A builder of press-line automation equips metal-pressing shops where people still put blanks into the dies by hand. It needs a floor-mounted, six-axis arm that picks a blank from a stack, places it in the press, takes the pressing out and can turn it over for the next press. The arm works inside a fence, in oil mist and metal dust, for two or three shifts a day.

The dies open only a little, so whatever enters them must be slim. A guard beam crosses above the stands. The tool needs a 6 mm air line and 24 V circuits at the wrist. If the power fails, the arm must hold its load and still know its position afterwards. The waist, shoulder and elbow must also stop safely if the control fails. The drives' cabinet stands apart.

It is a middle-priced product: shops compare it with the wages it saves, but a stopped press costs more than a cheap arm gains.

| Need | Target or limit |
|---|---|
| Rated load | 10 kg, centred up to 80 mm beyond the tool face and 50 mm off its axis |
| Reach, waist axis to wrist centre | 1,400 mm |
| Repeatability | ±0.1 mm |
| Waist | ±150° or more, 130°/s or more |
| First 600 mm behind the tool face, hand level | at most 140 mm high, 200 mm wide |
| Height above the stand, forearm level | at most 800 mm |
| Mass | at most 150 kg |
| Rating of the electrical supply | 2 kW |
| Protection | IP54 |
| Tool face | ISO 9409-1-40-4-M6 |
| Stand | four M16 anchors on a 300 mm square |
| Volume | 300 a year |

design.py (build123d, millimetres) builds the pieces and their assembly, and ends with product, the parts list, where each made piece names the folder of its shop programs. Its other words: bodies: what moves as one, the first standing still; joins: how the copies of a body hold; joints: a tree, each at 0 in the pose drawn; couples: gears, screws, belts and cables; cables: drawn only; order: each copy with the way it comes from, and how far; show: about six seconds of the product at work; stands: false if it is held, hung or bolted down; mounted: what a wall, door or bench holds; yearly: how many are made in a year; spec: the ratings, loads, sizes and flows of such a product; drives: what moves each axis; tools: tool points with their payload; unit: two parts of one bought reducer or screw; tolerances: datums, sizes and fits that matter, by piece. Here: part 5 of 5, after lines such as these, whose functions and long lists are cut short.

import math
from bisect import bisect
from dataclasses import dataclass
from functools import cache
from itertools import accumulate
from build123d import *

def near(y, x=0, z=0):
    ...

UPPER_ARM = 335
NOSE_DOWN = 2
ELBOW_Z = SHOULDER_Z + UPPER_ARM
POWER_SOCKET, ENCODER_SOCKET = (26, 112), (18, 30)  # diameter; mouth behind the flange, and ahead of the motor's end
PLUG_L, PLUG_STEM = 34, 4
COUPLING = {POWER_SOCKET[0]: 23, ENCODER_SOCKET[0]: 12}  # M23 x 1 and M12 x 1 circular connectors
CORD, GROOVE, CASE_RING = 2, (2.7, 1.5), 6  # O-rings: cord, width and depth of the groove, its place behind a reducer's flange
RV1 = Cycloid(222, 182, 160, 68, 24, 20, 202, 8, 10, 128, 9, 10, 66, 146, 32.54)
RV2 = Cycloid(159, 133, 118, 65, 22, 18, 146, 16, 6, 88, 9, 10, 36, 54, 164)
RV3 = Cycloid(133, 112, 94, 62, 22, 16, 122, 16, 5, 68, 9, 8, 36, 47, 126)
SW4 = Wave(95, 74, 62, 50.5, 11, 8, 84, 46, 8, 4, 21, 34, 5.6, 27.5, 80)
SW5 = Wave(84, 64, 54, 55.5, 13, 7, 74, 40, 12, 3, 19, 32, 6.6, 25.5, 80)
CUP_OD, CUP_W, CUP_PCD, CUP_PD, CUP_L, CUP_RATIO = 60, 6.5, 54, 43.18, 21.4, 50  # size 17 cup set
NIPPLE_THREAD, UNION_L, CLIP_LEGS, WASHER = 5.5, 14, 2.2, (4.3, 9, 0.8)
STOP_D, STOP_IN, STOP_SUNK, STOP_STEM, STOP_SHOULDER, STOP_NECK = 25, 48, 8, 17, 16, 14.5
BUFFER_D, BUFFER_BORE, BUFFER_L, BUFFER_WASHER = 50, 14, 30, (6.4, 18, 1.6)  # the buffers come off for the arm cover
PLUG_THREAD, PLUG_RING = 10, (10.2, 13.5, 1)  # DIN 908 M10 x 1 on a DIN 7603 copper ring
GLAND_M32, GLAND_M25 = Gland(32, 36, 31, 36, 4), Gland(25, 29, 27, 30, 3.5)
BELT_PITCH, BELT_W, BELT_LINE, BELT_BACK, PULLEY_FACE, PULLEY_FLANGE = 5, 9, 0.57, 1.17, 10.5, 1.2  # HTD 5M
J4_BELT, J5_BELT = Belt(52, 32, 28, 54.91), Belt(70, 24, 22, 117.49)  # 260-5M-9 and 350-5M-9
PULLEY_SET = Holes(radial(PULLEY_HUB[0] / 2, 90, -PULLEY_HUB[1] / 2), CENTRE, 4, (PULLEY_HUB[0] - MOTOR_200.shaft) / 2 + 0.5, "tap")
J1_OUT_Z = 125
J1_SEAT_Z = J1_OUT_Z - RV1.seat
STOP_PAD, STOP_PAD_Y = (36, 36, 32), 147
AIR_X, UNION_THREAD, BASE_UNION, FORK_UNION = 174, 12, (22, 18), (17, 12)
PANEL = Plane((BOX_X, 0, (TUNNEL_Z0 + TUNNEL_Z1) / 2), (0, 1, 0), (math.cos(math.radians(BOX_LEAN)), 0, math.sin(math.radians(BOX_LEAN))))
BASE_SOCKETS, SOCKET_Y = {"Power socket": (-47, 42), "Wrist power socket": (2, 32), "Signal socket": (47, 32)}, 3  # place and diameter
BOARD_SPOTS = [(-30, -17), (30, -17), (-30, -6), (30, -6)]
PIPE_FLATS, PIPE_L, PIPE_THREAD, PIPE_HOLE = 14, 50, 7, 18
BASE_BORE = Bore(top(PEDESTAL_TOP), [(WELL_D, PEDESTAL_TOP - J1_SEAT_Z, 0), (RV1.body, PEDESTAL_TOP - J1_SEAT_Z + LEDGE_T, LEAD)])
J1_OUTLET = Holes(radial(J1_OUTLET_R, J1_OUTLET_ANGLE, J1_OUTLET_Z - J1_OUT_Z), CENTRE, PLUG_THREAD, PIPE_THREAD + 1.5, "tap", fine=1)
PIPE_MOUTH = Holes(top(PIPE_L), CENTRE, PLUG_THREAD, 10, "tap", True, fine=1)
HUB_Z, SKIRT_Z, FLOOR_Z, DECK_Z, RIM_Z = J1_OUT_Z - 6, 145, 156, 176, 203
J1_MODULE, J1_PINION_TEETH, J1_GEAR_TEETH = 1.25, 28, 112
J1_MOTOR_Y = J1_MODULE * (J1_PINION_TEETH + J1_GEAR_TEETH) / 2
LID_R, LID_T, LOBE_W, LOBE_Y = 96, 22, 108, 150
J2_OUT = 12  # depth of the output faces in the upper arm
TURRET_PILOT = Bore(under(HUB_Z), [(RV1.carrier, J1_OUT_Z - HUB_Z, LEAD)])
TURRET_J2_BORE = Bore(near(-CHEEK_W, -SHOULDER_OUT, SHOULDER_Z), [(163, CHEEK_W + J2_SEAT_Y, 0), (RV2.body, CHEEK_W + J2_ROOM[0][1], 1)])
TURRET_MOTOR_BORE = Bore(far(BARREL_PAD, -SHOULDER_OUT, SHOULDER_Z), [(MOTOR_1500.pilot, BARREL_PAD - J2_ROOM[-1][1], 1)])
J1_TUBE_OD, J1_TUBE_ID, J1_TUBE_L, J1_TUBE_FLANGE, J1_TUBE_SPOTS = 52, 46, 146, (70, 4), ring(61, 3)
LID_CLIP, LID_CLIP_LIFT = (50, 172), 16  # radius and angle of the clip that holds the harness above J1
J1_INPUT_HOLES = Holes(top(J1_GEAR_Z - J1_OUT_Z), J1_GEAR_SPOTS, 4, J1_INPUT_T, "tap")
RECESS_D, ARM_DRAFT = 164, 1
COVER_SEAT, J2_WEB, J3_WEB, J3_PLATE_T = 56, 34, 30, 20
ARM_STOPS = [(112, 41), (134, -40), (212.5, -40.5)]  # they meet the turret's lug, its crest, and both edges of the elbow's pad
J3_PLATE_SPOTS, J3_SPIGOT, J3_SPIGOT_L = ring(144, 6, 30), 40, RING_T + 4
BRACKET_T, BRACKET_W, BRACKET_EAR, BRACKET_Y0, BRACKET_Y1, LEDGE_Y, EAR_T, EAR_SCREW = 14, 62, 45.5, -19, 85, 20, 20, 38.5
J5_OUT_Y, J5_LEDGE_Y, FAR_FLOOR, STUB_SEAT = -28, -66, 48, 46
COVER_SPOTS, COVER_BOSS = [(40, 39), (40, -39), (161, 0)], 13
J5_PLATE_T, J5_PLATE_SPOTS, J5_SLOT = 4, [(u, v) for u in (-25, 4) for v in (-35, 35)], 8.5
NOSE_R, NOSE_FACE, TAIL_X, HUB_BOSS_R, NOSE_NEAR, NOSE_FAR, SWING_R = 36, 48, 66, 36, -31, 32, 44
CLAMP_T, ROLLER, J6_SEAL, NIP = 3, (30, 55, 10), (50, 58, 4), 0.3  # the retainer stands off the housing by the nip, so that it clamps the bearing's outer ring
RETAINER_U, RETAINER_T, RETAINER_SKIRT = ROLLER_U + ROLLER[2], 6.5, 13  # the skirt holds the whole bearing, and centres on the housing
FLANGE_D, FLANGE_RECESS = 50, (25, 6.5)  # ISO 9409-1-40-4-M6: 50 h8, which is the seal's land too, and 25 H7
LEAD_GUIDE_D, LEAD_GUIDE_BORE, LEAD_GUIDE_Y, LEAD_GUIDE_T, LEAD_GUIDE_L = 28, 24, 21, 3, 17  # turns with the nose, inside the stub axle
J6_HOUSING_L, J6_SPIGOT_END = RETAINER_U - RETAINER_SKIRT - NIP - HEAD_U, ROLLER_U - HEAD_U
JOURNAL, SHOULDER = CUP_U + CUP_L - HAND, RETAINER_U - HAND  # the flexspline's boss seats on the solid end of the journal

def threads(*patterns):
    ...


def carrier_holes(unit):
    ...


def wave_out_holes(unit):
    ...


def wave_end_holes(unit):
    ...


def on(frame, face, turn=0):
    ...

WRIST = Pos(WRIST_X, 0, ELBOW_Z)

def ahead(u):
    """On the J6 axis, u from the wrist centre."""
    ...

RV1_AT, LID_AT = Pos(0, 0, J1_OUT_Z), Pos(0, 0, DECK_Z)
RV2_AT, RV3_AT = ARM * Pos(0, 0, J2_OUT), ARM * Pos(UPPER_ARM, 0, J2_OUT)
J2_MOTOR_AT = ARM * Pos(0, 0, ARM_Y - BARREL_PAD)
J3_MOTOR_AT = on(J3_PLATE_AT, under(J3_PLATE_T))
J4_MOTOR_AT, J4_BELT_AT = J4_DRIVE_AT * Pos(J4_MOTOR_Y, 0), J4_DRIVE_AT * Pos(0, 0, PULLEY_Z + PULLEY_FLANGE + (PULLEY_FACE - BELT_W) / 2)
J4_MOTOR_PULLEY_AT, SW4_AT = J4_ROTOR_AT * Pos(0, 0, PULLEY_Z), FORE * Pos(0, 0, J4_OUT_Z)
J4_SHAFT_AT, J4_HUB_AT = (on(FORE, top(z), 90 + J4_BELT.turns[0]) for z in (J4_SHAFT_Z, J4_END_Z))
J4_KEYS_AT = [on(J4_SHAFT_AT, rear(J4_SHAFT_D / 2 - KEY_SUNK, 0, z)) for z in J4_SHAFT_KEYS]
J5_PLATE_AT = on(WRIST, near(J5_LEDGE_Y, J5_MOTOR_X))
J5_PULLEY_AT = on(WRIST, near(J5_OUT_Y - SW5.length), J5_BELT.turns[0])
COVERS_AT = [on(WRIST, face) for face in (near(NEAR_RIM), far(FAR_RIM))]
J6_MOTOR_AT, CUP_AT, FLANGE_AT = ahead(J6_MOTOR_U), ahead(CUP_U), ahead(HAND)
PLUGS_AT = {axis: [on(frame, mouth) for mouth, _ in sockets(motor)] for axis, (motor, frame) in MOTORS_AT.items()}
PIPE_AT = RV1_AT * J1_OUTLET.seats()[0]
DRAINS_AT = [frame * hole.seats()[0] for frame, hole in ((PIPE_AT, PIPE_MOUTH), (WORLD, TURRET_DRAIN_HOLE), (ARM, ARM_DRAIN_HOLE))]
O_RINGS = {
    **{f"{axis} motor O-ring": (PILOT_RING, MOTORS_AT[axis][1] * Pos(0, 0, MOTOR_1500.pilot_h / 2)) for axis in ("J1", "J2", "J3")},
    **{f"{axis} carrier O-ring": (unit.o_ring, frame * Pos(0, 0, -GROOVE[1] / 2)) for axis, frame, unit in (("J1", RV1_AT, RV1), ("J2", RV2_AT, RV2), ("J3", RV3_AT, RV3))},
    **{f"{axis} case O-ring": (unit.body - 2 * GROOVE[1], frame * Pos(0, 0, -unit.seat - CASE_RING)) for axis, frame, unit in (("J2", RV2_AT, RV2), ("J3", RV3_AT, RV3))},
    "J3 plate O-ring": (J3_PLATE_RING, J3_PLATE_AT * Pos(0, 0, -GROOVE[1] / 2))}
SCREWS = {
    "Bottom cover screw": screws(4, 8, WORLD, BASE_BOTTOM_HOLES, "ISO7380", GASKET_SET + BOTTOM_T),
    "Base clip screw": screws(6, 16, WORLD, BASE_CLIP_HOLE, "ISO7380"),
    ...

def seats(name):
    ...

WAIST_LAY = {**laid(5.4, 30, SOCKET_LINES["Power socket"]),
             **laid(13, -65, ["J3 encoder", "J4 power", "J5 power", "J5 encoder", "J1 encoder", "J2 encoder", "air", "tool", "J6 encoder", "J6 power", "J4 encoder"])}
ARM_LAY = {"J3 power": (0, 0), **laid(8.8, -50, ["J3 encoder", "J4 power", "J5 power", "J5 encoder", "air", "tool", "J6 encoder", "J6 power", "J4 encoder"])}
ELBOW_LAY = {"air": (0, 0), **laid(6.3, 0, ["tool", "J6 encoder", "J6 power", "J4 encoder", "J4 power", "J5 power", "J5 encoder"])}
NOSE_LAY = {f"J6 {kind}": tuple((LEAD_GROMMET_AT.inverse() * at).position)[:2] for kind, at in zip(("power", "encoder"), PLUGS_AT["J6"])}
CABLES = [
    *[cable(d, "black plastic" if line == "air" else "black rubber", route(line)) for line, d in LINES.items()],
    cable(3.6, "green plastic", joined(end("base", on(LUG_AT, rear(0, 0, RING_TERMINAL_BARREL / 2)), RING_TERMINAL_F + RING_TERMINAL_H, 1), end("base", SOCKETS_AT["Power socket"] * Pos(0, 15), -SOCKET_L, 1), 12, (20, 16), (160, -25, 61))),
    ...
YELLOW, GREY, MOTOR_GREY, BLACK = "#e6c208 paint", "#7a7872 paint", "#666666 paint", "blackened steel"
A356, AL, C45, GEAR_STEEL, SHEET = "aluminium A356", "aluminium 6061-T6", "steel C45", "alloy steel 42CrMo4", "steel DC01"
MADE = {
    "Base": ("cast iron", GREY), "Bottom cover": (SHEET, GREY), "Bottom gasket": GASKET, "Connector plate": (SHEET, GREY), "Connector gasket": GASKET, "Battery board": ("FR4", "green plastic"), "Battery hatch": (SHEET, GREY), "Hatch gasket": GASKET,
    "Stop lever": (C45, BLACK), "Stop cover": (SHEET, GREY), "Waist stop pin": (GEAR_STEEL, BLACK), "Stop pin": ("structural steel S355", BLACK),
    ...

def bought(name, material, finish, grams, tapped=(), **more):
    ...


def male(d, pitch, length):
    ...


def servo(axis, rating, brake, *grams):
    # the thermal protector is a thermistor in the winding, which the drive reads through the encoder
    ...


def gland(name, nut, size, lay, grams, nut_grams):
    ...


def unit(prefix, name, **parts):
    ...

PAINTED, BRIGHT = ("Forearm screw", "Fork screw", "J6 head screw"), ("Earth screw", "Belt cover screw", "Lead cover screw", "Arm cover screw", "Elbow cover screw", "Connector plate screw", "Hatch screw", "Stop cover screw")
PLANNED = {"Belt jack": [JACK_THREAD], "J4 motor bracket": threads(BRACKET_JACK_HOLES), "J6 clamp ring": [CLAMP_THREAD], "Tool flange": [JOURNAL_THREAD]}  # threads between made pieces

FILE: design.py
MOTOR_PARTS = ("stator", "rotor", "brake", "encoder")
PIECES = {
    **{name: {"folder": name.lower().replace(" ", "_"), "material": material, "finish": finish, **({"threads": PLANNED[name]} if name in PLANNED else {})} for name, (material, finish) in MADE.items()},
    **servo("J1", "1.5 kW, 4.78 N m", 8, 3900, 1250, 650, 200), **servo("J2", "1.5 kW, 4.78 N m", 8, 3900, 1250, 650, 200), **servo("J3", "1 kW, 3.18 N m", 8, 3150, 1000, 650, 200),
    **servo("J4", "200 W, 0.64 N m", 1.3, 740, 260, 250, 50), **servo("J5", "200 W, 0.64 N m", 1.3, 740, 260, 250, 50), **servo("J6", "100 W, 0.32 N m", 0.32, 370, 120, 120, 40),
    **unit("J1 reducer", "cycloidal reducer, closed and greased, hollow shaft, size 50C, 32.54 to 1, 490 N m, with main bearings for 1764 N m", case=(5200, J1_OUTLET), carrier=(8500, carrier_holes(RV1)), input_shaft=(900, J1_INPUT_HOLES)),
    **unit("J2 reducer", "cycloidal reducer, size 42N, 164 to 1, 412 N m, with main bearings for 1660 N m", case=(1800,), carrier=(4300, carrier_holes(RV2)), input_gear=(200,)),
    **unit("J3 reducer", "cycloidal reducer, size 25N, 126 to 1, 245 N m, with main bearings for 784 N m", case=(1250,), carrier=(2300, carrier_holes(RV3)), input_gear=(250,)),
    **unit("J4 reducer", "strain wave reducer, hollow shaft unit, size 20, 80 to 1, 34 N m, with crossed roller bearing for 187 N m", circular_spline=(780,), flexspline=(330, wave_out_holes(SW4)), wave_generator=(224, wave_end_holes(SW4))),
    **unit("J5 reducer", "strain wave reducer, hollow shaft unit, size 17, 80 to 1, 22 N m, with crossed roller bearing for 124 N m", circular_spline=(600,), flexspline=(220, wave_out_holes(SW5)), wave_generator=(180, wave_end_holes(SW5))),
    **unit("J6 reducer", "strain wave reducer, cup set with keyed hub, size 17, 50 to 1, 16 N m", circular_spline=(65,), flexspline=(28,), wave_generator=(57,)),
    **unit("J4 shaft bearing", "ball bearing 61806-2RS, 30 x 42 x 7, 4.1 kN", outer_ring=(15,), inner_ring=(11,)),
    **unit("J5 bearing", "ball bearing 61808-2RS, 40 x 52 x 7, 4.5 kN", outer_ring=(19,), inner_ring=(15,)),
    **unit("J6 bearing", "crossed roller bearing 30 x 55 x 10, split outer ring, 8.36 kN", outer_ring=(71,), inner_ring=(49,)),
    **{f"{axis} belt": bought(f"timing belt round-tooth 5 mm, 9 wide, endless, {belt.teeth * BELT_PITCH} long, {belt.teeth} teeth", "rubber", "black rubber", grams, flexible=True) for axis, belt, grams in (("J4", J4_BELT, 9), ("J5", J5_BELT, 12))},
    **{f"{axis} motor pulley": bought(f"timing pulley HTD 5M, {belt.small} teeth, 9 mm belt, bore 14, keyway", "aluminium", "aluminium", grams, [PULLEY_SET]) for axis, belt, grams in (("J4", J4_BELT, 52), ("J5", J5_BELT, 32))},
    "J1 lip seal": bought("rotary shaft seal 60 x 80 x 8, type A, nbr", "rubber", "black rubber", 39),
    "J6 lip seal": bought("rotary shaft seal 50 x 58 x 4, type G, nbr", "rubber", "black rubber", 4),
    "J4 shaft key": bought("parallel key DIN 6885 A 3 x 3 x 12", C45, "steel", 0.8),
    "Flexspline pin": bought("slotted spring pin ISO 8752 3 x 10", "spring steel", "blackened spring steel", 0.4),
    "J4 bearing circlip": bought("bore circlip DIN 472 42 x 1.75, groove 44.5 x 1.85", "spring steel", "blackened spring steel", 5.4),
    "Diamond pin": bought("diamond locating pin, shank 6 m6 x 8, head 6 g6 x 6, hardened steel", "hardened steel, 60 HRC", "ground steel", 2.8),
    "Dowel": bought("hardened dowel pin 6 m6 x 14, steel, ISO 8734", "hardened steel, 60 HRC", "ground steel", 3.1),
    "Stop buffer": bought(f"polyurethane tube {BUFFER_D} x {BUFFER_BORE}, 90 Shore A, cut to {BUFFER_L}", "TPU", "#e6c208 plastic", 65),
    "Buffer washer": bought("large washer ISO 7093 M6, 6.4 x 18 x 1.6", "zinc steel", "zinc steel", 2.8),
    "Stop pad": bought("polyurethane buffer block {} x {} x {}, 95 Shore A".format(*STOP_PAD), "TPU", "black plastic", 50),
    "Harness grommet": bought(f"slit rubber grommet for a {J1_TUBE_ID} mm bore, pierced for {len(WAIST_LAY)} lines, nbr", "rubber", "black rubber", 22),
    "Lead grommet": bought(f"slit rubber grommet for a {LEAD_GUIDE_BORE} mm bore, pierced for {len(NOSE_LAY)} lines, nbr", "rubber", "black rubber", 5),
    "Grease nipple": bought("straight grease nipple M6, brass, cone head", "brass", "brass", 3.1, threads=male(6, 1, NIPPLE_THREAD)),
    "Grease pipe": bought(f"lubrication extension piece M10x1, male and female, hexagon {PIPE_FLATS} x {PIPE_L}", "zinc steel", "zinc steel", 55, threads=male(PLUG_THREAD, 1, PIPE_THREAD) + threads(PIPE_MOUTH)),
    "Drain plug": bought("screw plug DIN908 M10x1, steel, hexagon socket 5", "mild steel S235", BLACK, 7.3, threads=male(PLUG_THREAD, 1, 8)),
    "Sealing ring": bought("flat sealing ring DIN 7603 10 x 13.5 x 1, copper, for M10", "copper", "copper", 0.55),
    "Base air union": bought("push-in bulkhead union, 6 mm hose, M12x1", "brass", "black plastic", 38, threads=male(UNION_THREAD, 1, UNION_L)),
    "Wrist air union": bought("push-in bulkhead union, 6 mm hose, M12x1", "brass", "black plastic", 24, threads=male(UNION_THREAD, 1, UNION_L)),
    "Port plug": bought("rubber blanking plug for a 35 mm hole, 10 mm wall", "rubber", "black rubber", 11, flexible=True),
    **gland("Inlet gland", "Inlet gland nut", GLAND_M32, ARM_LAY, 130, 8.3), **gland("Cable gland", "Gland nut", GLAND_M25, ELBOW_LAY, 73, 6.6),
    **{name: bought("P-clip for a 32 mm bundle, long legs, rubber-lined steel, M6", "zinc steel", "zinc steel", 21) for name in ("Base cable clip", "Lid cable clip")},
    "Turret cable clip": bought("P-clip for a 25 mm bundle, long legs, rubber-lined steel, M6", "zinc steel", "zinc steel", 18),
    "Wrist cable clip": bought("P-clip for a 16 mm bundle, long legs, rubber-lined steel, M6", "zinc steel", "zinc steel", 13),
    "Power socket": bought("circular push-pull flange socket, 42 across, 9 power poles 630 V 30 A, 6 brake poles and earth to the shell, crimp contacts, keyed", "aluminium", "aluminium", 110),
    "Wrist power socket": bought("circular push-pull flange socket, 32 across, 15 poles and earth to the shell, 500 V 13 A, crimp contacts, keyed", "aluminium", "aluminium", 55),
    "Signal socket": bought("circular push-pull flange socket, 32 across, 40 poles and screen, 60 V 3 A, crimp contacts, keyed otherwise", "aluminium", "aluminium", 55),
    "Power socket gasket": bought("flange gasket for a circular socket 42 across, neoprene 0.5", "rubber", "black rubber", 0.6),
    "Socket gasket": bought("flange gasket for a circular socket 32 across, neoprene 0.5", "rubber", "black rubber", 0.4),
    "Tool socket": bought("panel socket M12x1, 8 poles, 30 V 2 A, A-coded, IP67", "brass", "nickel", 14, threads=male(UNION_THREAD, 1, UNION_L)),
    "Motor power plug": bought("servo power and brake plug, 6 poles, 630 V 30 A, keyed, M23x1 coupling, IP67", "zinc", "#d9d2c4 plastic", 90, threads=male(COUPLING[POWER_SOCKET[0]], 1, PLUG_STEM)),
    "Encoder plug": bought("servo encoder plug, 7 poles, 60 V 2 A, keyed, M12x1 coupling, IP67", "zinc", "#d9d2c4 plastic", 35, threads=male(COUPLING[ENCODER_SOCKET[0]], 1, PLUG_STEM)),
    "Wrist power plug": bought("latching servo power and brake plug, 6 poles, 600 V 8.5 A, keyed", "PA6", "white plastic", 2),
    "Wrist encoder plug": bought("latching servo encoder plug, 8 poles, 50 V 2 A, keyed", "PA6", "black plastic", 1),
    "Board spacer": bought("aluminium spacer 6 x 3.2 x 5", "aluminium", "aluminium", 0.3),
    "Clip spacer": bought(f"aluminium spacer 12 x 6.4 x {LID_CLIP_LIFT}", "aluminium", "aluminium", 3.5),
    "Cover shim": bought("shim ring DIN 988 4 x 8 x 1", "steel", "steel", 0.3),
    "Earth terminal": bought("crimp ring terminal M6, blue, 1.5-2.5 mm2", "copper, tinned", "tin", 1.06),
    "Earth terminal sleeve": bought("crimp ring terminal M6, blue, 1.5-2.5 mm2", "pvc", "blue plastic", 0.09),
    "Earth washer": {"bought": "ISO7089 M6"}, "Earth nut": {"bought": "ISO4032 M6"}, "Base clip nut": {"bought": "ISO4032 M6"}, "Jack lock nut": {"bought": "ISO4032 M3"}, "J5 plate washer": {"bought": "ISO7089 M4"},
    "J4 bracket washer": {"bought": "ISO7089 M5"},
    **{name: {"bought": f"ORING {ring_bore:g}x{CORD}"} for name, (ring_bore, _) in O_RINGS.items()},
    **{name: {"bought": f"{standard} M{d}x{length}", "finish": YELLOW if name in PAINTED else "zinc steel" if name in BRIGHT else BLACK} for name, (standard, d, length, _) in SCREWS.items()}}
COUNTS = {"Board spacer": len(BOARD_SPOTS), "Cover shim": len(COVERS_AT) * len(COVER_SPOTS), "J5 plate washer": len(J5_PLATE_SPOTS), **dict.fromkeys(("Stop pin", "Stop buffer", "Buffer washer"), len(ARM_STOPS)),
          **dict.fromkeys(("Stop pad", "Waist stop pin", "Socket gasket", "Belt jack", "J4 bracket washer", "J4 shaft key", "Flexspline pin"), 2), **{name: len(seats(name)) for name in SCREWS}}


def copies(*names):
    """Every copy of each piece. A name that ends in its number is one copy; one that ends in a star, every piece that begins so."""
    names = [piece for name in names for piece in ([p for p in PIECES if p.startswith(name[:-1]) and p not in SCREWS and p not in O_RINGS and not p.endswith("plug")] if name.endswith("*") else [name])]
    return [copy for name in names for copy in ([f"{name}-{k + 1}" for k in range(COUNTS.get(name, 1))] if name in PIECES else [name])]


def housed(axis):
    return [f"{axis} motor {part}" for part in MOTOR_PARTS if part != "rotor"] + [f"{axis} motor screw"]


def wrist_plugs(k):
    return [f"Wrist power plug-{k}", f"Wrist encoder plug-{k}"]


BODIES = {
    "base": copies("Base"),
    "turret": copies("Turret", "J1 reducer carrier", "J1 carrier screw", "J1 carrier O-ring", "Waist stop pin-2", "Harness grommet", "Diamond pin-1", "Dowel-1", "Diamond pin-4", "Gear lid", "Gear lid screw", "J1 lip seal", "J1 cable tube", "J1 tube screw",
                     *housed("J1"), *housed("J2"), "J1 motor O-ring", "J2 motor O-ring", "Motor power plug-1", "Motor power plug-2", "Encoder plug-1", "Encoder plug-2", "Grease nipple-1",
                     "Port plug", "Turret cable clip", "Turret clip screw", "Lid cable clip", "Clip spacer", "Lid clip screw", "Drain plug-2", "Sealing ring-2",
                     "J2 reducer case", "J2 case screw", "J2 case O-ring"),
    "J1 input": copies("J1 reducer input shaft", "J1 centre gear", "J1 gear screw, thread lock"),
    "J1 rotor": copies("J1 motor rotor", "J1 pinion", "J1 pinion set screw, thread lock"),
    "J2 rotor": copies("J2 motor rotor", "J2 reducer input gear", "J2 input gear screw, thread lock"),
    "upper arm": copies("Upper arm", "J2 reducer carrier", "J2 carrier screw", "J2 carrier O-ring", "Diamond pin-2", "Diamond pin-3", "Stop pin", "Stop buffer", "Buffer washer", "Buffer screw", "Shoulder cover", "Shoulder cover screw", "Arm cover", "Arm cover screw",
                        "J2 pressure ring", "J3 pressure ring", "Arm gasket", "Duct plug", "Grease nipple-2", "Drain plug-3", "Sealing ring-3",
                        "Inlet gland", "Inlet gland nut", "Cable gland-1", "Gland nut-1", "J3 reducer carrier", "J3 carrier screw", "J3 carrier O-ring", "J3 motor plate", "J3 plate screw", "J3 plate O-ring", *housed("J3"), "J3 motor O-ring", "Motor power plug-3", "Encoder plug-3"),
    "J3 rotor": copies("J3 motor rotor", "J3 reducer input gear", "J3 input gear screw, thread lock"),
    "elbow": copies("Elbow housing", "J3 reducer case", "J3 case screw", "J3 case O-ring", "Blanking screw", "Diamond pin-5", "Grease nipple-3", "Elbow cover", "Elbow cover screw",
                    "Cable gland-2", "Gland nut-2", "J4 motor bracket", "J4 bracket screw", "Cable tube bush", *housed("J4"), *wrist_plugs(1), "Elbow gasket", "Belt jack", "J4 bracket washer", "J4 belt",
                    "Forearm tube", "Forearm screw", "J4 shaft bearing outer ring", "J4 bearing circlip", "J4 reducer circular spline", "J4 case screw"),
    "J4 input": copies("J4 reducer wave generator", "J4 input hub", "J4 hub screw, thread lock", "J4 hub set screw, thread lock", "J4 drive shaft", "J4 shaft bearing inner ring", "J4 shaft key", "J4 pulley", "J4 pulley set screw, thread lock"),
    "J4 rotor": copies("J4 motor rotor", "J4 motor pulley", "J4 motor pulley set screw, thread lock"),
    "wrist": copies("Wrist fork", "J4 reducer flexspline", "Wrist adaptor", "Adaptor screw", "J4 cable tube", "Fork screw", "Wrist air union", "Wrist gasket-1", "Wrist gasket-2", "Cover shim", "Wrist cover-1", "Wrist cover-2", "Belt cover screw",
                    "Lead cover screw", "J5 motor plate", "J5 plate screw", "J5 plate washer", "Jack screw", "Jack lock nut", *housed("J5"), *wrist_plugs(2), "J5 belt", "J5 reducer circular spline", "J5 case screw", "Stub axle",
                    "Stub axle screw", "J5 bearing inner ring", "Diamond pin-6", "Tool socket", "Clip block", "Clip block screw", "Wrist cable clip", "Wrist clip screw"),
    "J5 input": copies("J5 reducer wave generator", "J5 pulley", "J5 pulley screw, thread lock"),
    "J5 rotor": copies("J5 motor rotor", "J5 motor pulley", "J5 pulley set screw, thread lock"),
    "nose": copies("Wrist nose", "J5 reducer flexspline", "J5 output screw", "J5 bearing outer ring", "J6 motor mount", *housed("J6"), *wrist_plugs(3), "Lead guide", "Lead grommet", "J6 housing", "J6 reducer circular spline", "Circular spline screw",
                   "J6 bearing outer ring", "J6 retainer", "J6 lip seal", "J6 head screw"),
    "J6 rotor": copies("J6 motor rotor", "J6 reducer wave generator", "Wave generator screw, thread lock"),
    "flange": copies("Tool flange", "J6 reducer flexspline", "Flexspline screw, thread lock", "Flexspline pin", "J6 clamp ring", "J6 bearing inner ring")}


def along(frame, sign=1):
    return [round(sign * c, 5) for c in frame.z_axis.direction]


def hinge(name, fixed, moves, frame, span=None):
    return {"name": name, "type": "hinge", "on": fixed, "moves": moves, "at": [round(c, 3) for c in frame.position], "axis": along(frame), **({"range": span} if span else {})}


def put(names, way, travel):
    return {"put": copies(*[names] if names in PIECES else names.split(", ")), "from": list(way), "travel": travel}


def first(name):
    return {"put": copies(*name.split(", "))}


def drive_in(*names):
    return [put(name, along(seats(name)[0]), SCREWS[name][2] + 2) for name in names]


def drive_round(name):
    """Screws that stand round a hub, each on an axis of its own."""
    return [{"put": [copy], "from": along(at), "travel": SCREWS[name][2] + 2} for copy, at in zip(copies(name), seats(name))]


def swing_in(name):
    """Screws behind a wider part: each comes in from the side, then along its hole."""
    return [{"put": [copy], "path": [[-SCREWS[name][2] - 2, 0, 0], [0, round(0.6 * at.position.Y, 1), round(0.6 * (at.position.Z - ELBOW_Z), 1)]]} for copy, at in zip(copies(name), seats(name))]


def group(name, way, travel, *steps):
    return [{"group": name, "steps": list(steps)}, {"put": ["@" + name], "from": list(way), "travel": travel}]


def stretch(name):
    return {"put": copies(name), "in_place": "opened"}


def motor(axis):
    return first(", ".join(f"{axis} motor {part}" for part in MOTOR_PARTS))


def drain(k):
    return [put(f"{name}-{k}", along(DRAINS_AT[k - 1]), 12) for name in ("Sealing ring", "Drain plug")]


def cover(k, way, screws_):
    shims = ", ".join(f"Cover shim-{len(COVER_SPOTS) * k - n}" for n in range(len(COVER_SPOTS)))
    return [put(f"Wrist gasket-{k}", way, 15), put(shims, way, 15), put(f"Wrist cover-{k}", way, 20), *drive_in(screws_)]


def plug_in(axis, k):
    return put(f"Motor power plug-{k}, Encoder plug-{k}", along(PLUGS_AT[axis][0]), 8)


def drawing(datums, *bores, faces=None, fits=None):
    """The seats of these reducers and motors are H7. faces: a point and its band, plus or minus; fits: a point and its class."""
    features = [{"at": list(one.face.from_local_coords((0, 0, 2 - depth))), "d": d, "size": "H7"} for one in bores for d, depth, lead in one.steps if lead]
    features += [{"at": list(p), "place": band} for p, band in (faces or {}).items()] + [{"at": list(p), "size": fit} for p, fit in (fits or {}).items()]
    return {"general": "ISO 2768-mK", "datums": [list(p) for p in datums], "features": features}


UP, DOWN, NEAR, FAR, FRONT, REAR = (0, 0, 1), (0, 0, -1), (0, -1, 0), (0, 1, 0), (-1, 0, 0), (1, 0, 0)
OUT, IN, PANEL_IN = along(FLANGE_AT), along(FLANGE_AT, -1), along(PANEL.location, -1)
# The lines are drawn in before the split clips, glands and grommet and the covers are closed, and the reducers are greased last
ORDER = [
    first("Base"), put("Base air union", UP, 20), *drive_in("Earth screw"), *[put(name, DOWN, 12) for name in ("Earth washer", "Earth terminal, Earth terminal sleeve", "Earth nut")],
    put("Base cable clip", REAR, 100), *drive_in("Base clip screw"), put("Base clip nut", DOWN, 10),
    put("J1 reducer *", UP, 80), *drive_in("J1 case screw"), put("Grease pipe", along(PIPE_AT), PIPE_L), *drain(1), put("Diamond pin-1", UP, 20), put("J1 carrier O-ring", UP, 30),
    *[put(name, UP, 40) for name in ("Waist stop pin-1", "Stop lever", "Stop pad", "Stop cover")], *drive_in("Stop cover screw"),
    *group("turret", UP, 70, first("Turret"), put("Waist stop pin-2", DOWN, 30), put("Port plug", NEAR, 20)),
    *drive_in("J1 carrier screw"), put("J1 centre gear", UP, 120), *drive_in("J1 gear screw, thread lock"), put("Dowel-1, Diamond pin-4", UP, 20),
    *group("gear lid", UP, 120, first("Gear lid"), put("J1 lip seal", DOWN, 12), put("Grease nipple-1", UP, 10)),
    *drive_in("Gear lid screw"), put("J1 cable tube", UP, 150), *drive_in("J1 tube screw"), put("Harness grommet", UP, 20),
    *group("J1 drive", UP, 60, motor("J1"), stretch("J1 motor O-ring"), put("J1 pinion", DOWN, 35), *drive_in("J1 pinion set screw, thread lock")),
    *drive_in("J1 motor screw"), plug_in("J1", 1), put("Clip spacer", UP, 20), put("Lid cable clip", UP, 20), *drive_in("Lid clip screw"),
    *group("J2 reducer", NEAR, 70, first("J2 reducer case, J2 reducer carrier"), stretch("J2 case O-ring"), put("Diamond pin-2", NEAR, 15), put("J2 carrier O-ring", NEAR, 10)),
    *drive_in("J2 case screw"),
    *group("J2 drive", FAR, 70, motor("J2"), stretch("J2 motor O-ring"), put("J2 reducer input gear", NEAR, 35), *drive_in("J2 input gear screw, thread lock")),
    *drive_in("J2 motor screw"), plug_in("J2", 2), put("Turret cable clip", FAR, 10), *drive_in("Turret clip screw"),
    *drain(2), *group("upper arm", NEAR, 60, first("Upper arm"), put("Stop pin", FAR, STOP_IN + 2), put("Grease nipple-2", NEAR, 10), *drain(3)),
    put("J2 pressure ring", NEAR, 45), *drive_in("J2 carrier screw"), put("Shoulder cover", NEAR, 30), *drive_in("Shoulder cover screw"), put("Arm gasket", FAR, 10),
    *group("arm cover", FAR, 10, first("Arm cover"), put("Inlet gland, Cable gland-1", FAR, 10), put("Inlet gland nut, Gland nut-1", NEAR, 10)), *drive_in("Arm cover screw"),
    put("Stop buffer", FAR, BUFFER_L + 2), put("Buffer washer", FAR, 5), *drive_in("Buffer screw"),
    *group("elbow", FAR, 40, first("Elbow housing"), put("Grease nipple-3", UP, 10),
           *group("J3 reducer", NEAR, 70, first("J3 reducer case, J3 reducer carrier"), stretch("J3 case O-ring"), put("Diamond pin-3", NEAR, 15), put("J3 carrier O-ring", NEAR, 10)),
           *drive_in("J3 case screw", "Blanking screw"), put("Diamond pin-5", FRONT, 15)),
    put("J3 pressure ring", NEAR, 50), *drive_in("J3 carrier screw"), {"put": copies("Duct plug"), "path": [[0, 0, 20], [0, -60, 0]]}, put("J3 plate O-ring", NEAR, 50), put("J3 motor plate", NEAR, 50), *drive_in("J3 plate screw"),
    *group("J3 drive", NEAR, 130, motor("J3"), stretch("J3 motor O-ring"), put("J3 reducer input gear", FAR, 35), *drive_in("J3 input gear screw, thread lock")),
    *drive_in("J3 motor screw"), plug_in("J3", 3),
    *group("J4 drive", FAR, 115, first("J4 motor bracket"), put("Cable tube bush", REAR, BRACKET_T + 2), put("Belt jack", NEAR, 15),
           *group("J4 motor", REAR, 35, motor("J4"), put("J4 motor pulley", FRONT, 25), *drive_in("J4 motor pulley set screw, thread lock")), *drive_in("J4 motor screw"),
           {"put": copies("J4 belt"), "in_place": "wound"}),  # on the bench, the endless belt is hung over the motor pulley's flange
    put("J4 bracket washer", FAR, 50), *drive_in("J4 bracket screw"), put(", ".join(wrist_plugs(1)), REAR, 8),
    # with the jacks let down, the open end of the J4 pulley slides into the slack belt; they are raised and locked before the cable tube goes in
    *group("forearm", FRONT, 100, first("Forearm tube"),
           *group("J4 reducer", FRONT, 450, first("J4 reducer *"), put("J4 input hub", REAR, 10), *drive_in("J4 hub screw, thread lock"),
                  *group("J4 shaft", REAR, 25, first("J4 drive shaft"), put("J4 shaft key-2", along(J4_KEYS_AT[1]), 5)), *drive_round("J4 hub set screw, thread lock")),
           *drive_in("J4 case screw"), put("J4 shaft bearing *", REAR, 95), put("J4 bearing circlip", REAR, 90),
           put("J4 shaft key-1", along(J4_KEYS_AT[0]), 5), put("J4 pulley", REAR, 25), *drive_round("J4 pulley set screw, thread lock")),
    *swing_in("Forearm screw"),
    *group("adaptor", FRONT, 480, first("Wrist adaptor"), put("J4 cable tube", REAR, 20), put("Diamond pin-6", FRONT, 15)), *drive_in("Adaptor screw"),
    put("Clip block", FRONT, 10), *drive_in("Clip block screw"), put("Wrist cable clip", FRONT, 20), *drive_in("Wrist clip screw"),
    put("Wrist fork", FRONT, 30), *swing_in("Fork screw"), put("Wrist air union, Tool socket", FAR, 20),
    put("Wrist nose", OUT, 130), put("J5 reducer *", NEAR, 70), *drive_in("J5 case screw", "J5 output screw"),
    *group("J6 drive", OUT, 120, first("J6 motor mount"), {**motor("J6"), "from": IN, "travel": 30}, *drive_in("J6 motor screw"), put("J6 reducer wave generator", OUT, 15), *drive_in("Wave generator screw, thread lock")),
    *group("J6 head", OUT, 20, first("J6 retainer"), put("J6 bearing *", IN, 15), put("J6 lip seal", OUT, 8), put("Tool flange", OUT, 35),
           put("J6 clamp ring", IN, 10), put("J6 reducer flexspline", IN, 10), *drive_in("Flexspline screw, thread lock"), put("Flexspline pin", IN, 35), put("J6 housing", IN, 35),
           put("J6 reducer circular spline", IN, 10), *drive_in("Circular spline screw")),
    *drive_in("J6 head screw"), put(", ".join(wrist_plugs(3)), FAR, 50), put("Lead guide", FAR, 45), put("Lead grommet", FAR, 35),
    *group("stub axle", FAR, 45, first("Stub axle"), put("J5 bearing *", NEAR, 10)), *drive_in("Stub axle screw"),
    put("J5 pulley", NEAR, 10), *drive_in("J5 pulley screw, thread lock"),
    *group("J5 drive", NEAR, 140, first("J5 motor plate"), put("Jack lock nut", REAR, 5), *drive_in("Jack screw"), {**motor("J5"), "from": list(FAR), "travel": 35}, *drive_in("J5 motor screw"),
           put("J5 motor pulley", NEAR, 30), *drive_in("J5 pulley set screw, thread lock")),
    put("J5 plate washer", NEAR, 25), *drive_in("J5 plate screw"), {"put": copies("J5 belt"), "in_place": "wound"},  # the endless belt is slipped on with the motor slid in, then jacked tight
    put(", ".join(wrist_plugs(2)), FAR, 40),
    *cover(1, NEAR, "Belt cover screw"), *cover(2, FAR, "Lead cover screw"),
    put("Elbow gasket", FAR, 10), *group("elbow cover", FAR, 10, first("Elbow cover"), put("Cable gland-2", FAR, 10), put("Gland nut-2", NEAR, 10)), *drive_in("Elbow cover screw"),
    put("Bottom gasket", DOWN, 10), put("Bottom cover", DOWN, 10), *drive_in("Bottom cover screw"), put("Connector gasket", REAR, 10),
    *group("connector plate", REAR, 50, first("Connector plate"), put("Power socket gasket, Socket gasket", PANEL_IN, 10), put(", ".join(BASE_SOCKETS), PANEL_IN, 10), *drive_in("Socket screw")), *drive_in("Connector plate screw"), put("Hatch gasket", FAR, 10),
    *group("battery hatch", FAR, 30, first("Battery hatch"), put("Board spacer", NEAR, 10), put("Battery board", NEAR, 10), *drive_in("Board screw")), *drive_in("Hatch screw")]

product = {
    "name": "Six-axis stamping press arm",
    "yearly": 300,
    "pieces": PIECES,
    "bodies": BODIES,
    "joins": [["Diamond pin-1", "J1 reducer carrier-1", "press"], ["Diamond pin-2", "J2 reducer carrier-1", "press"], ["Diamond pin-3", "J3 reducer carrier-1", "press"], ["Dowel-1", "Turret-1", "press"], ["Diamond pin-4", "Turret-1", "press"],
              ["J1 lip seal-1", "Gear lid-1", "press"], ["J6 lip seal-1", "J6 retainer-1", "press"], ["Cable tube bush-1", "J4 motor bracket-1", "press"], ["J5 bearing inner ring-1", "Stub axle-1", "press"],
              ["Diamond pin-5", "Elbow housing-1", "press"], ["Diamond pin-6", "Wrist adaptor-1", "press"], ["Waist stop pin-2", "Turret-1", "press"], ["Waist stop pin-1", "Base-1", "press"],
              ["Harness grommet-1", "J1 cable tube-1", "press"], ["Duct plug-1", "Upper arm-1", "press"], ["Lead grommet-1", "Lead guide-1", "press"], ["Lead guide-1", "Wrist nose-1", "press"], ["J4 shaft bearing inner ring-1", "J4 drive shaft-1", "press"],
              *[[pin, "Tool flange-1", "press"] for pin in copies("Flexspline pin")],
              *[[buffer, pin, "press"] for buffer, pin in zip(copies("Stop buffer"), copies("Stop pin"))],
              ["Port plug-1", "Turret-1", "snap"], ["J4 bearing circlip-1", "Forearm tube-1", "snap"],
              *[[plug, socket, "snap"] for k, socket in enumerate(("J4 motor encoder-1", "J5 motor encoder-1", "J6 motor stator-1")) for plug in wrist_plugs(k + 1)],
              *[[block, "Base-1", "glue"] for block in copies("Stop pad")],
              ["J4 cable tube-1", "Wrist adaptor-1", "glue"], *[[pin, "Upper arm-1", "glue"] for pin in copies("Stop pin")]],  # this glue is retaining compound
    # the ranges are the controller's; it also keeps the wrist off the base and the floor
    # the buffers of the stops are met at J1 -171.4 and 171.4, J2 -33.6 and 167.6, J3 -153.7 and 59.5
    "joints": [hinge("J1", "base", "turret", RV1_AT, [-170, 170]), hinge("J2", "turret", "upper arm", RV2_AT, [-33, 160]), hinge("J3", "upper arm", "elbow", RV3_AT, [-150, 58]),
               hinge("J4", "elbow", "wrist", SW4_AT, [-180, 180]), hinge("J5", "wrist", "nose", on(WRIST, near(J5_OUT_Y)), [-125 - NOSE_DOWN, 125 - NOSE_DOWN]), hinge("J6", "nose", "flange", ahead(RETAINER_U), [-300, 300]),
               hinge("J1 input", "turret", "J1 input", RV1_AT), hinge("J1 rotor", "turret", "J1 rotor", LID_AT * Pos(0, J1_MOTOR_Y, LID_T)), hinge("J2 rotor", "turret", "J2 rotor", J2_MOTOR_AT),
               hinge("J3 rotor", "upper arm", "J3 rotor", J3_MOTOR_AT), hinge("J4 input", "elbow", "J4 input", J4_HUB_AT), hinge("J4 rotor", "elbow", "J4 rotor", J4_MOTOR_AT),
               hinge("J5 input", "wrist", "J5 input", J5_PULLEY_AT), hinge("J5 rotor", "wrist", "J5 rotor", J5_PLATE_AT), hinge("J6 rotor", "nose", "J6 rotor", J6_MOTOR_AT)],
    "couples": [{"follows": "J1 input", "drive": "J1", "ratio": RV1.ratio - 1, "between": ["J1 reducer input shaft-1", "J1 reducer carrier-1"], "unit": True},  # the motor rides on the carrier, as at J3
                {"follows": "J1 rotor", "drive": "J1 input", "ratio": -J1_GEAR_TEETH / J1_PINION_TEETH, "between": ["J1 pinion-1", "J1 centre gear-1"]},
                {"follows": "J2 rotor", "drive": "J2", "ratio": RV2.ratio, "between": ["J2 reducer input gear-1", "J2 reducer carrier-1"], "unit": True},
                {"follows": "J3 rotor", "drive": "J3", "ratio": RV3.ratio - 1, "between": ["J3 reducer input gear-1", "J3 reducer case-1"], "unit": True},
                {"follows": "J4 input", "drive": "J4", "ratio": -SW4.ratio, "between": ["J4 reducer wave generator-1", "J4 reducer flexspline-1"], "unit": True},
                {"follows": "J4 rotor", "drive": "J4 input", "between": ["J4 motor pulley-1", "J4 pulley-1"], "belt": "J4 belt-1"},
                {"follows": "J5 input", "drive": "J5", "ratio": -SW5.ratio, "between": ["J5 reducer wave generator-1", "J5 reducer flexspline-1"], "unit": True},
                {"follows": "J5 rotor", "drive": "J5 input", "between": ["J5 motor pulley-1", "J5 pulley-1"], "belt": "J5 belt-1"},
                {"follows": "J6 rotor", "drive": "J6", "ratio": -CUP_RATIO, "between": ["J6 reducer wave generator-1", "J6 reducer flexspline-1"], "unit": True}],
    "drives": [{"joint": axis, "by": [f"{axis} motor stator-1", f"{axis} motor rotor-1"], "rated": rated, "peak": peak, "speed": speed, "brake": True}
               for axis, rated, peak, speed in (("J1", 400, 800, 148), ("J2", 412, 1029, 130), ("J3", 245, 612, 165), ("J4", 34, 74, 300), ("J5", 22, 43, 300), ("J6", 12, 34, 400))],
    "tools": [{"on": "Tool flange-1", "at": [round(c, 2) for c in FLANGE_AT.position], "payload_kg": 10}],
    "cables": CABLES,
    "order": ORDER,
    "show": [{"move": {"J1": -70, "J2": 35, "J3": -15, "J5": 68, "J6": 60}, "seconds": 1.2},  # down to the stack of blanks
             {"move": {"J2": 10, "J3": -15, "J5": 93}, "seconds": 0.5},  # lift one
             {"move": {"J1": 0, "J2": -25, "J3": 25, "J5": 88, "J6": 0}, "seconds": 0.9},  # turn to the press
             {"move": {"J2": 42, "J3": -42}, "seconds": 0.8},  # reach into the die
             {"move": {"J2": -25, "J3": 25}, "seconds": 0.7},  # and out of it
             {"move": {"J1": 100, "J2": 20, "J3": -35, "J4": 180, "J5": 60, "J6": -180}, "seconds": 1.3},  # turn the part over for the next press
             {"move": {"J1": 0, "J2": 0, "J3": 0, "J4": 0, "J5": 0, "J6": 0}, "seconds": 1.2}],

    "tolerances": {"Base": drawing([(0, RV1.od / 2 - 3, J1_SEAT_Z), (0, RV1.body / 2, J1_SEAT_Z - 5)], BASE_BORE),
                   "Turret": drawing([(0, RV1.carrier / 2 - 4, J1_OUT_Z), (0, RV1.carrier / 2, HUB_Z + 3)], TURRET_PILOT, TURRET_J2_BORE, TURRET_MOTOR_BORE),
                   "Upper arm": drawing([(0, 20, J2_OUT), (UPPER_ARM, RV3.carrier / 2, J2_OUT - 3)], faces={(UPPER_ARM, RECESS_D / 2 - 2, J3_WEB): 0.1},
                                        fits={(UPPER_ARM, RV3.carrier / 2, J2_OUT - 2): "H7", (UPPER_ARM, J3_SPIGOT / 2, J2_OUT + 6): "H7"}),
                   "J6 housing": drawing([(0, ROLLER[1] / 2 - 2, J6_SPIGOT_END)], faces={(0, NOSE_R - 1, J6_HOUSING_L): 0.05}),
                   "J6 retainer": drawing([(0, ROLLER[1] / 2 - 2, 0), (0, ROLLER[1] / 2, -5)], faces={(0, NOSE_R - 1, -RETAINER_SKIRT): 0.05}, fits={(0, ROLLER[1] / 2, -5): "H7", (0, J6_SEAL[1] / 2, RETAINER_T - 2): "H8"}),
                   "Tool flange": drawing([(0, ROLLER[0] / 2 + 2, SHOULDER), (0, ROLLER[0] / 2, SHOULDER - 4)], faces={(ROLLER[0] / 2 - 1.5, 0, JOURNAL): 0.05},
                                          fits={(0, ROLLER[0] / 2, SHOULDER - 4): "h6", (FLANGE_D / 2, 0, -3): "h8", (FLANGE_RECESS[0] / 2, 0, -3): "H7"})},
    "stands": False,  # it is bolted down with four M16 anchors, and works inside a fenced cell
    "mounted": ["Base-1"],
    "spec": {"grams": 115000,
             "watts": 2000,
             "mates": [["Tool flange-1", "PCD 40"], ["Base-1", "holes 300"]]},
}
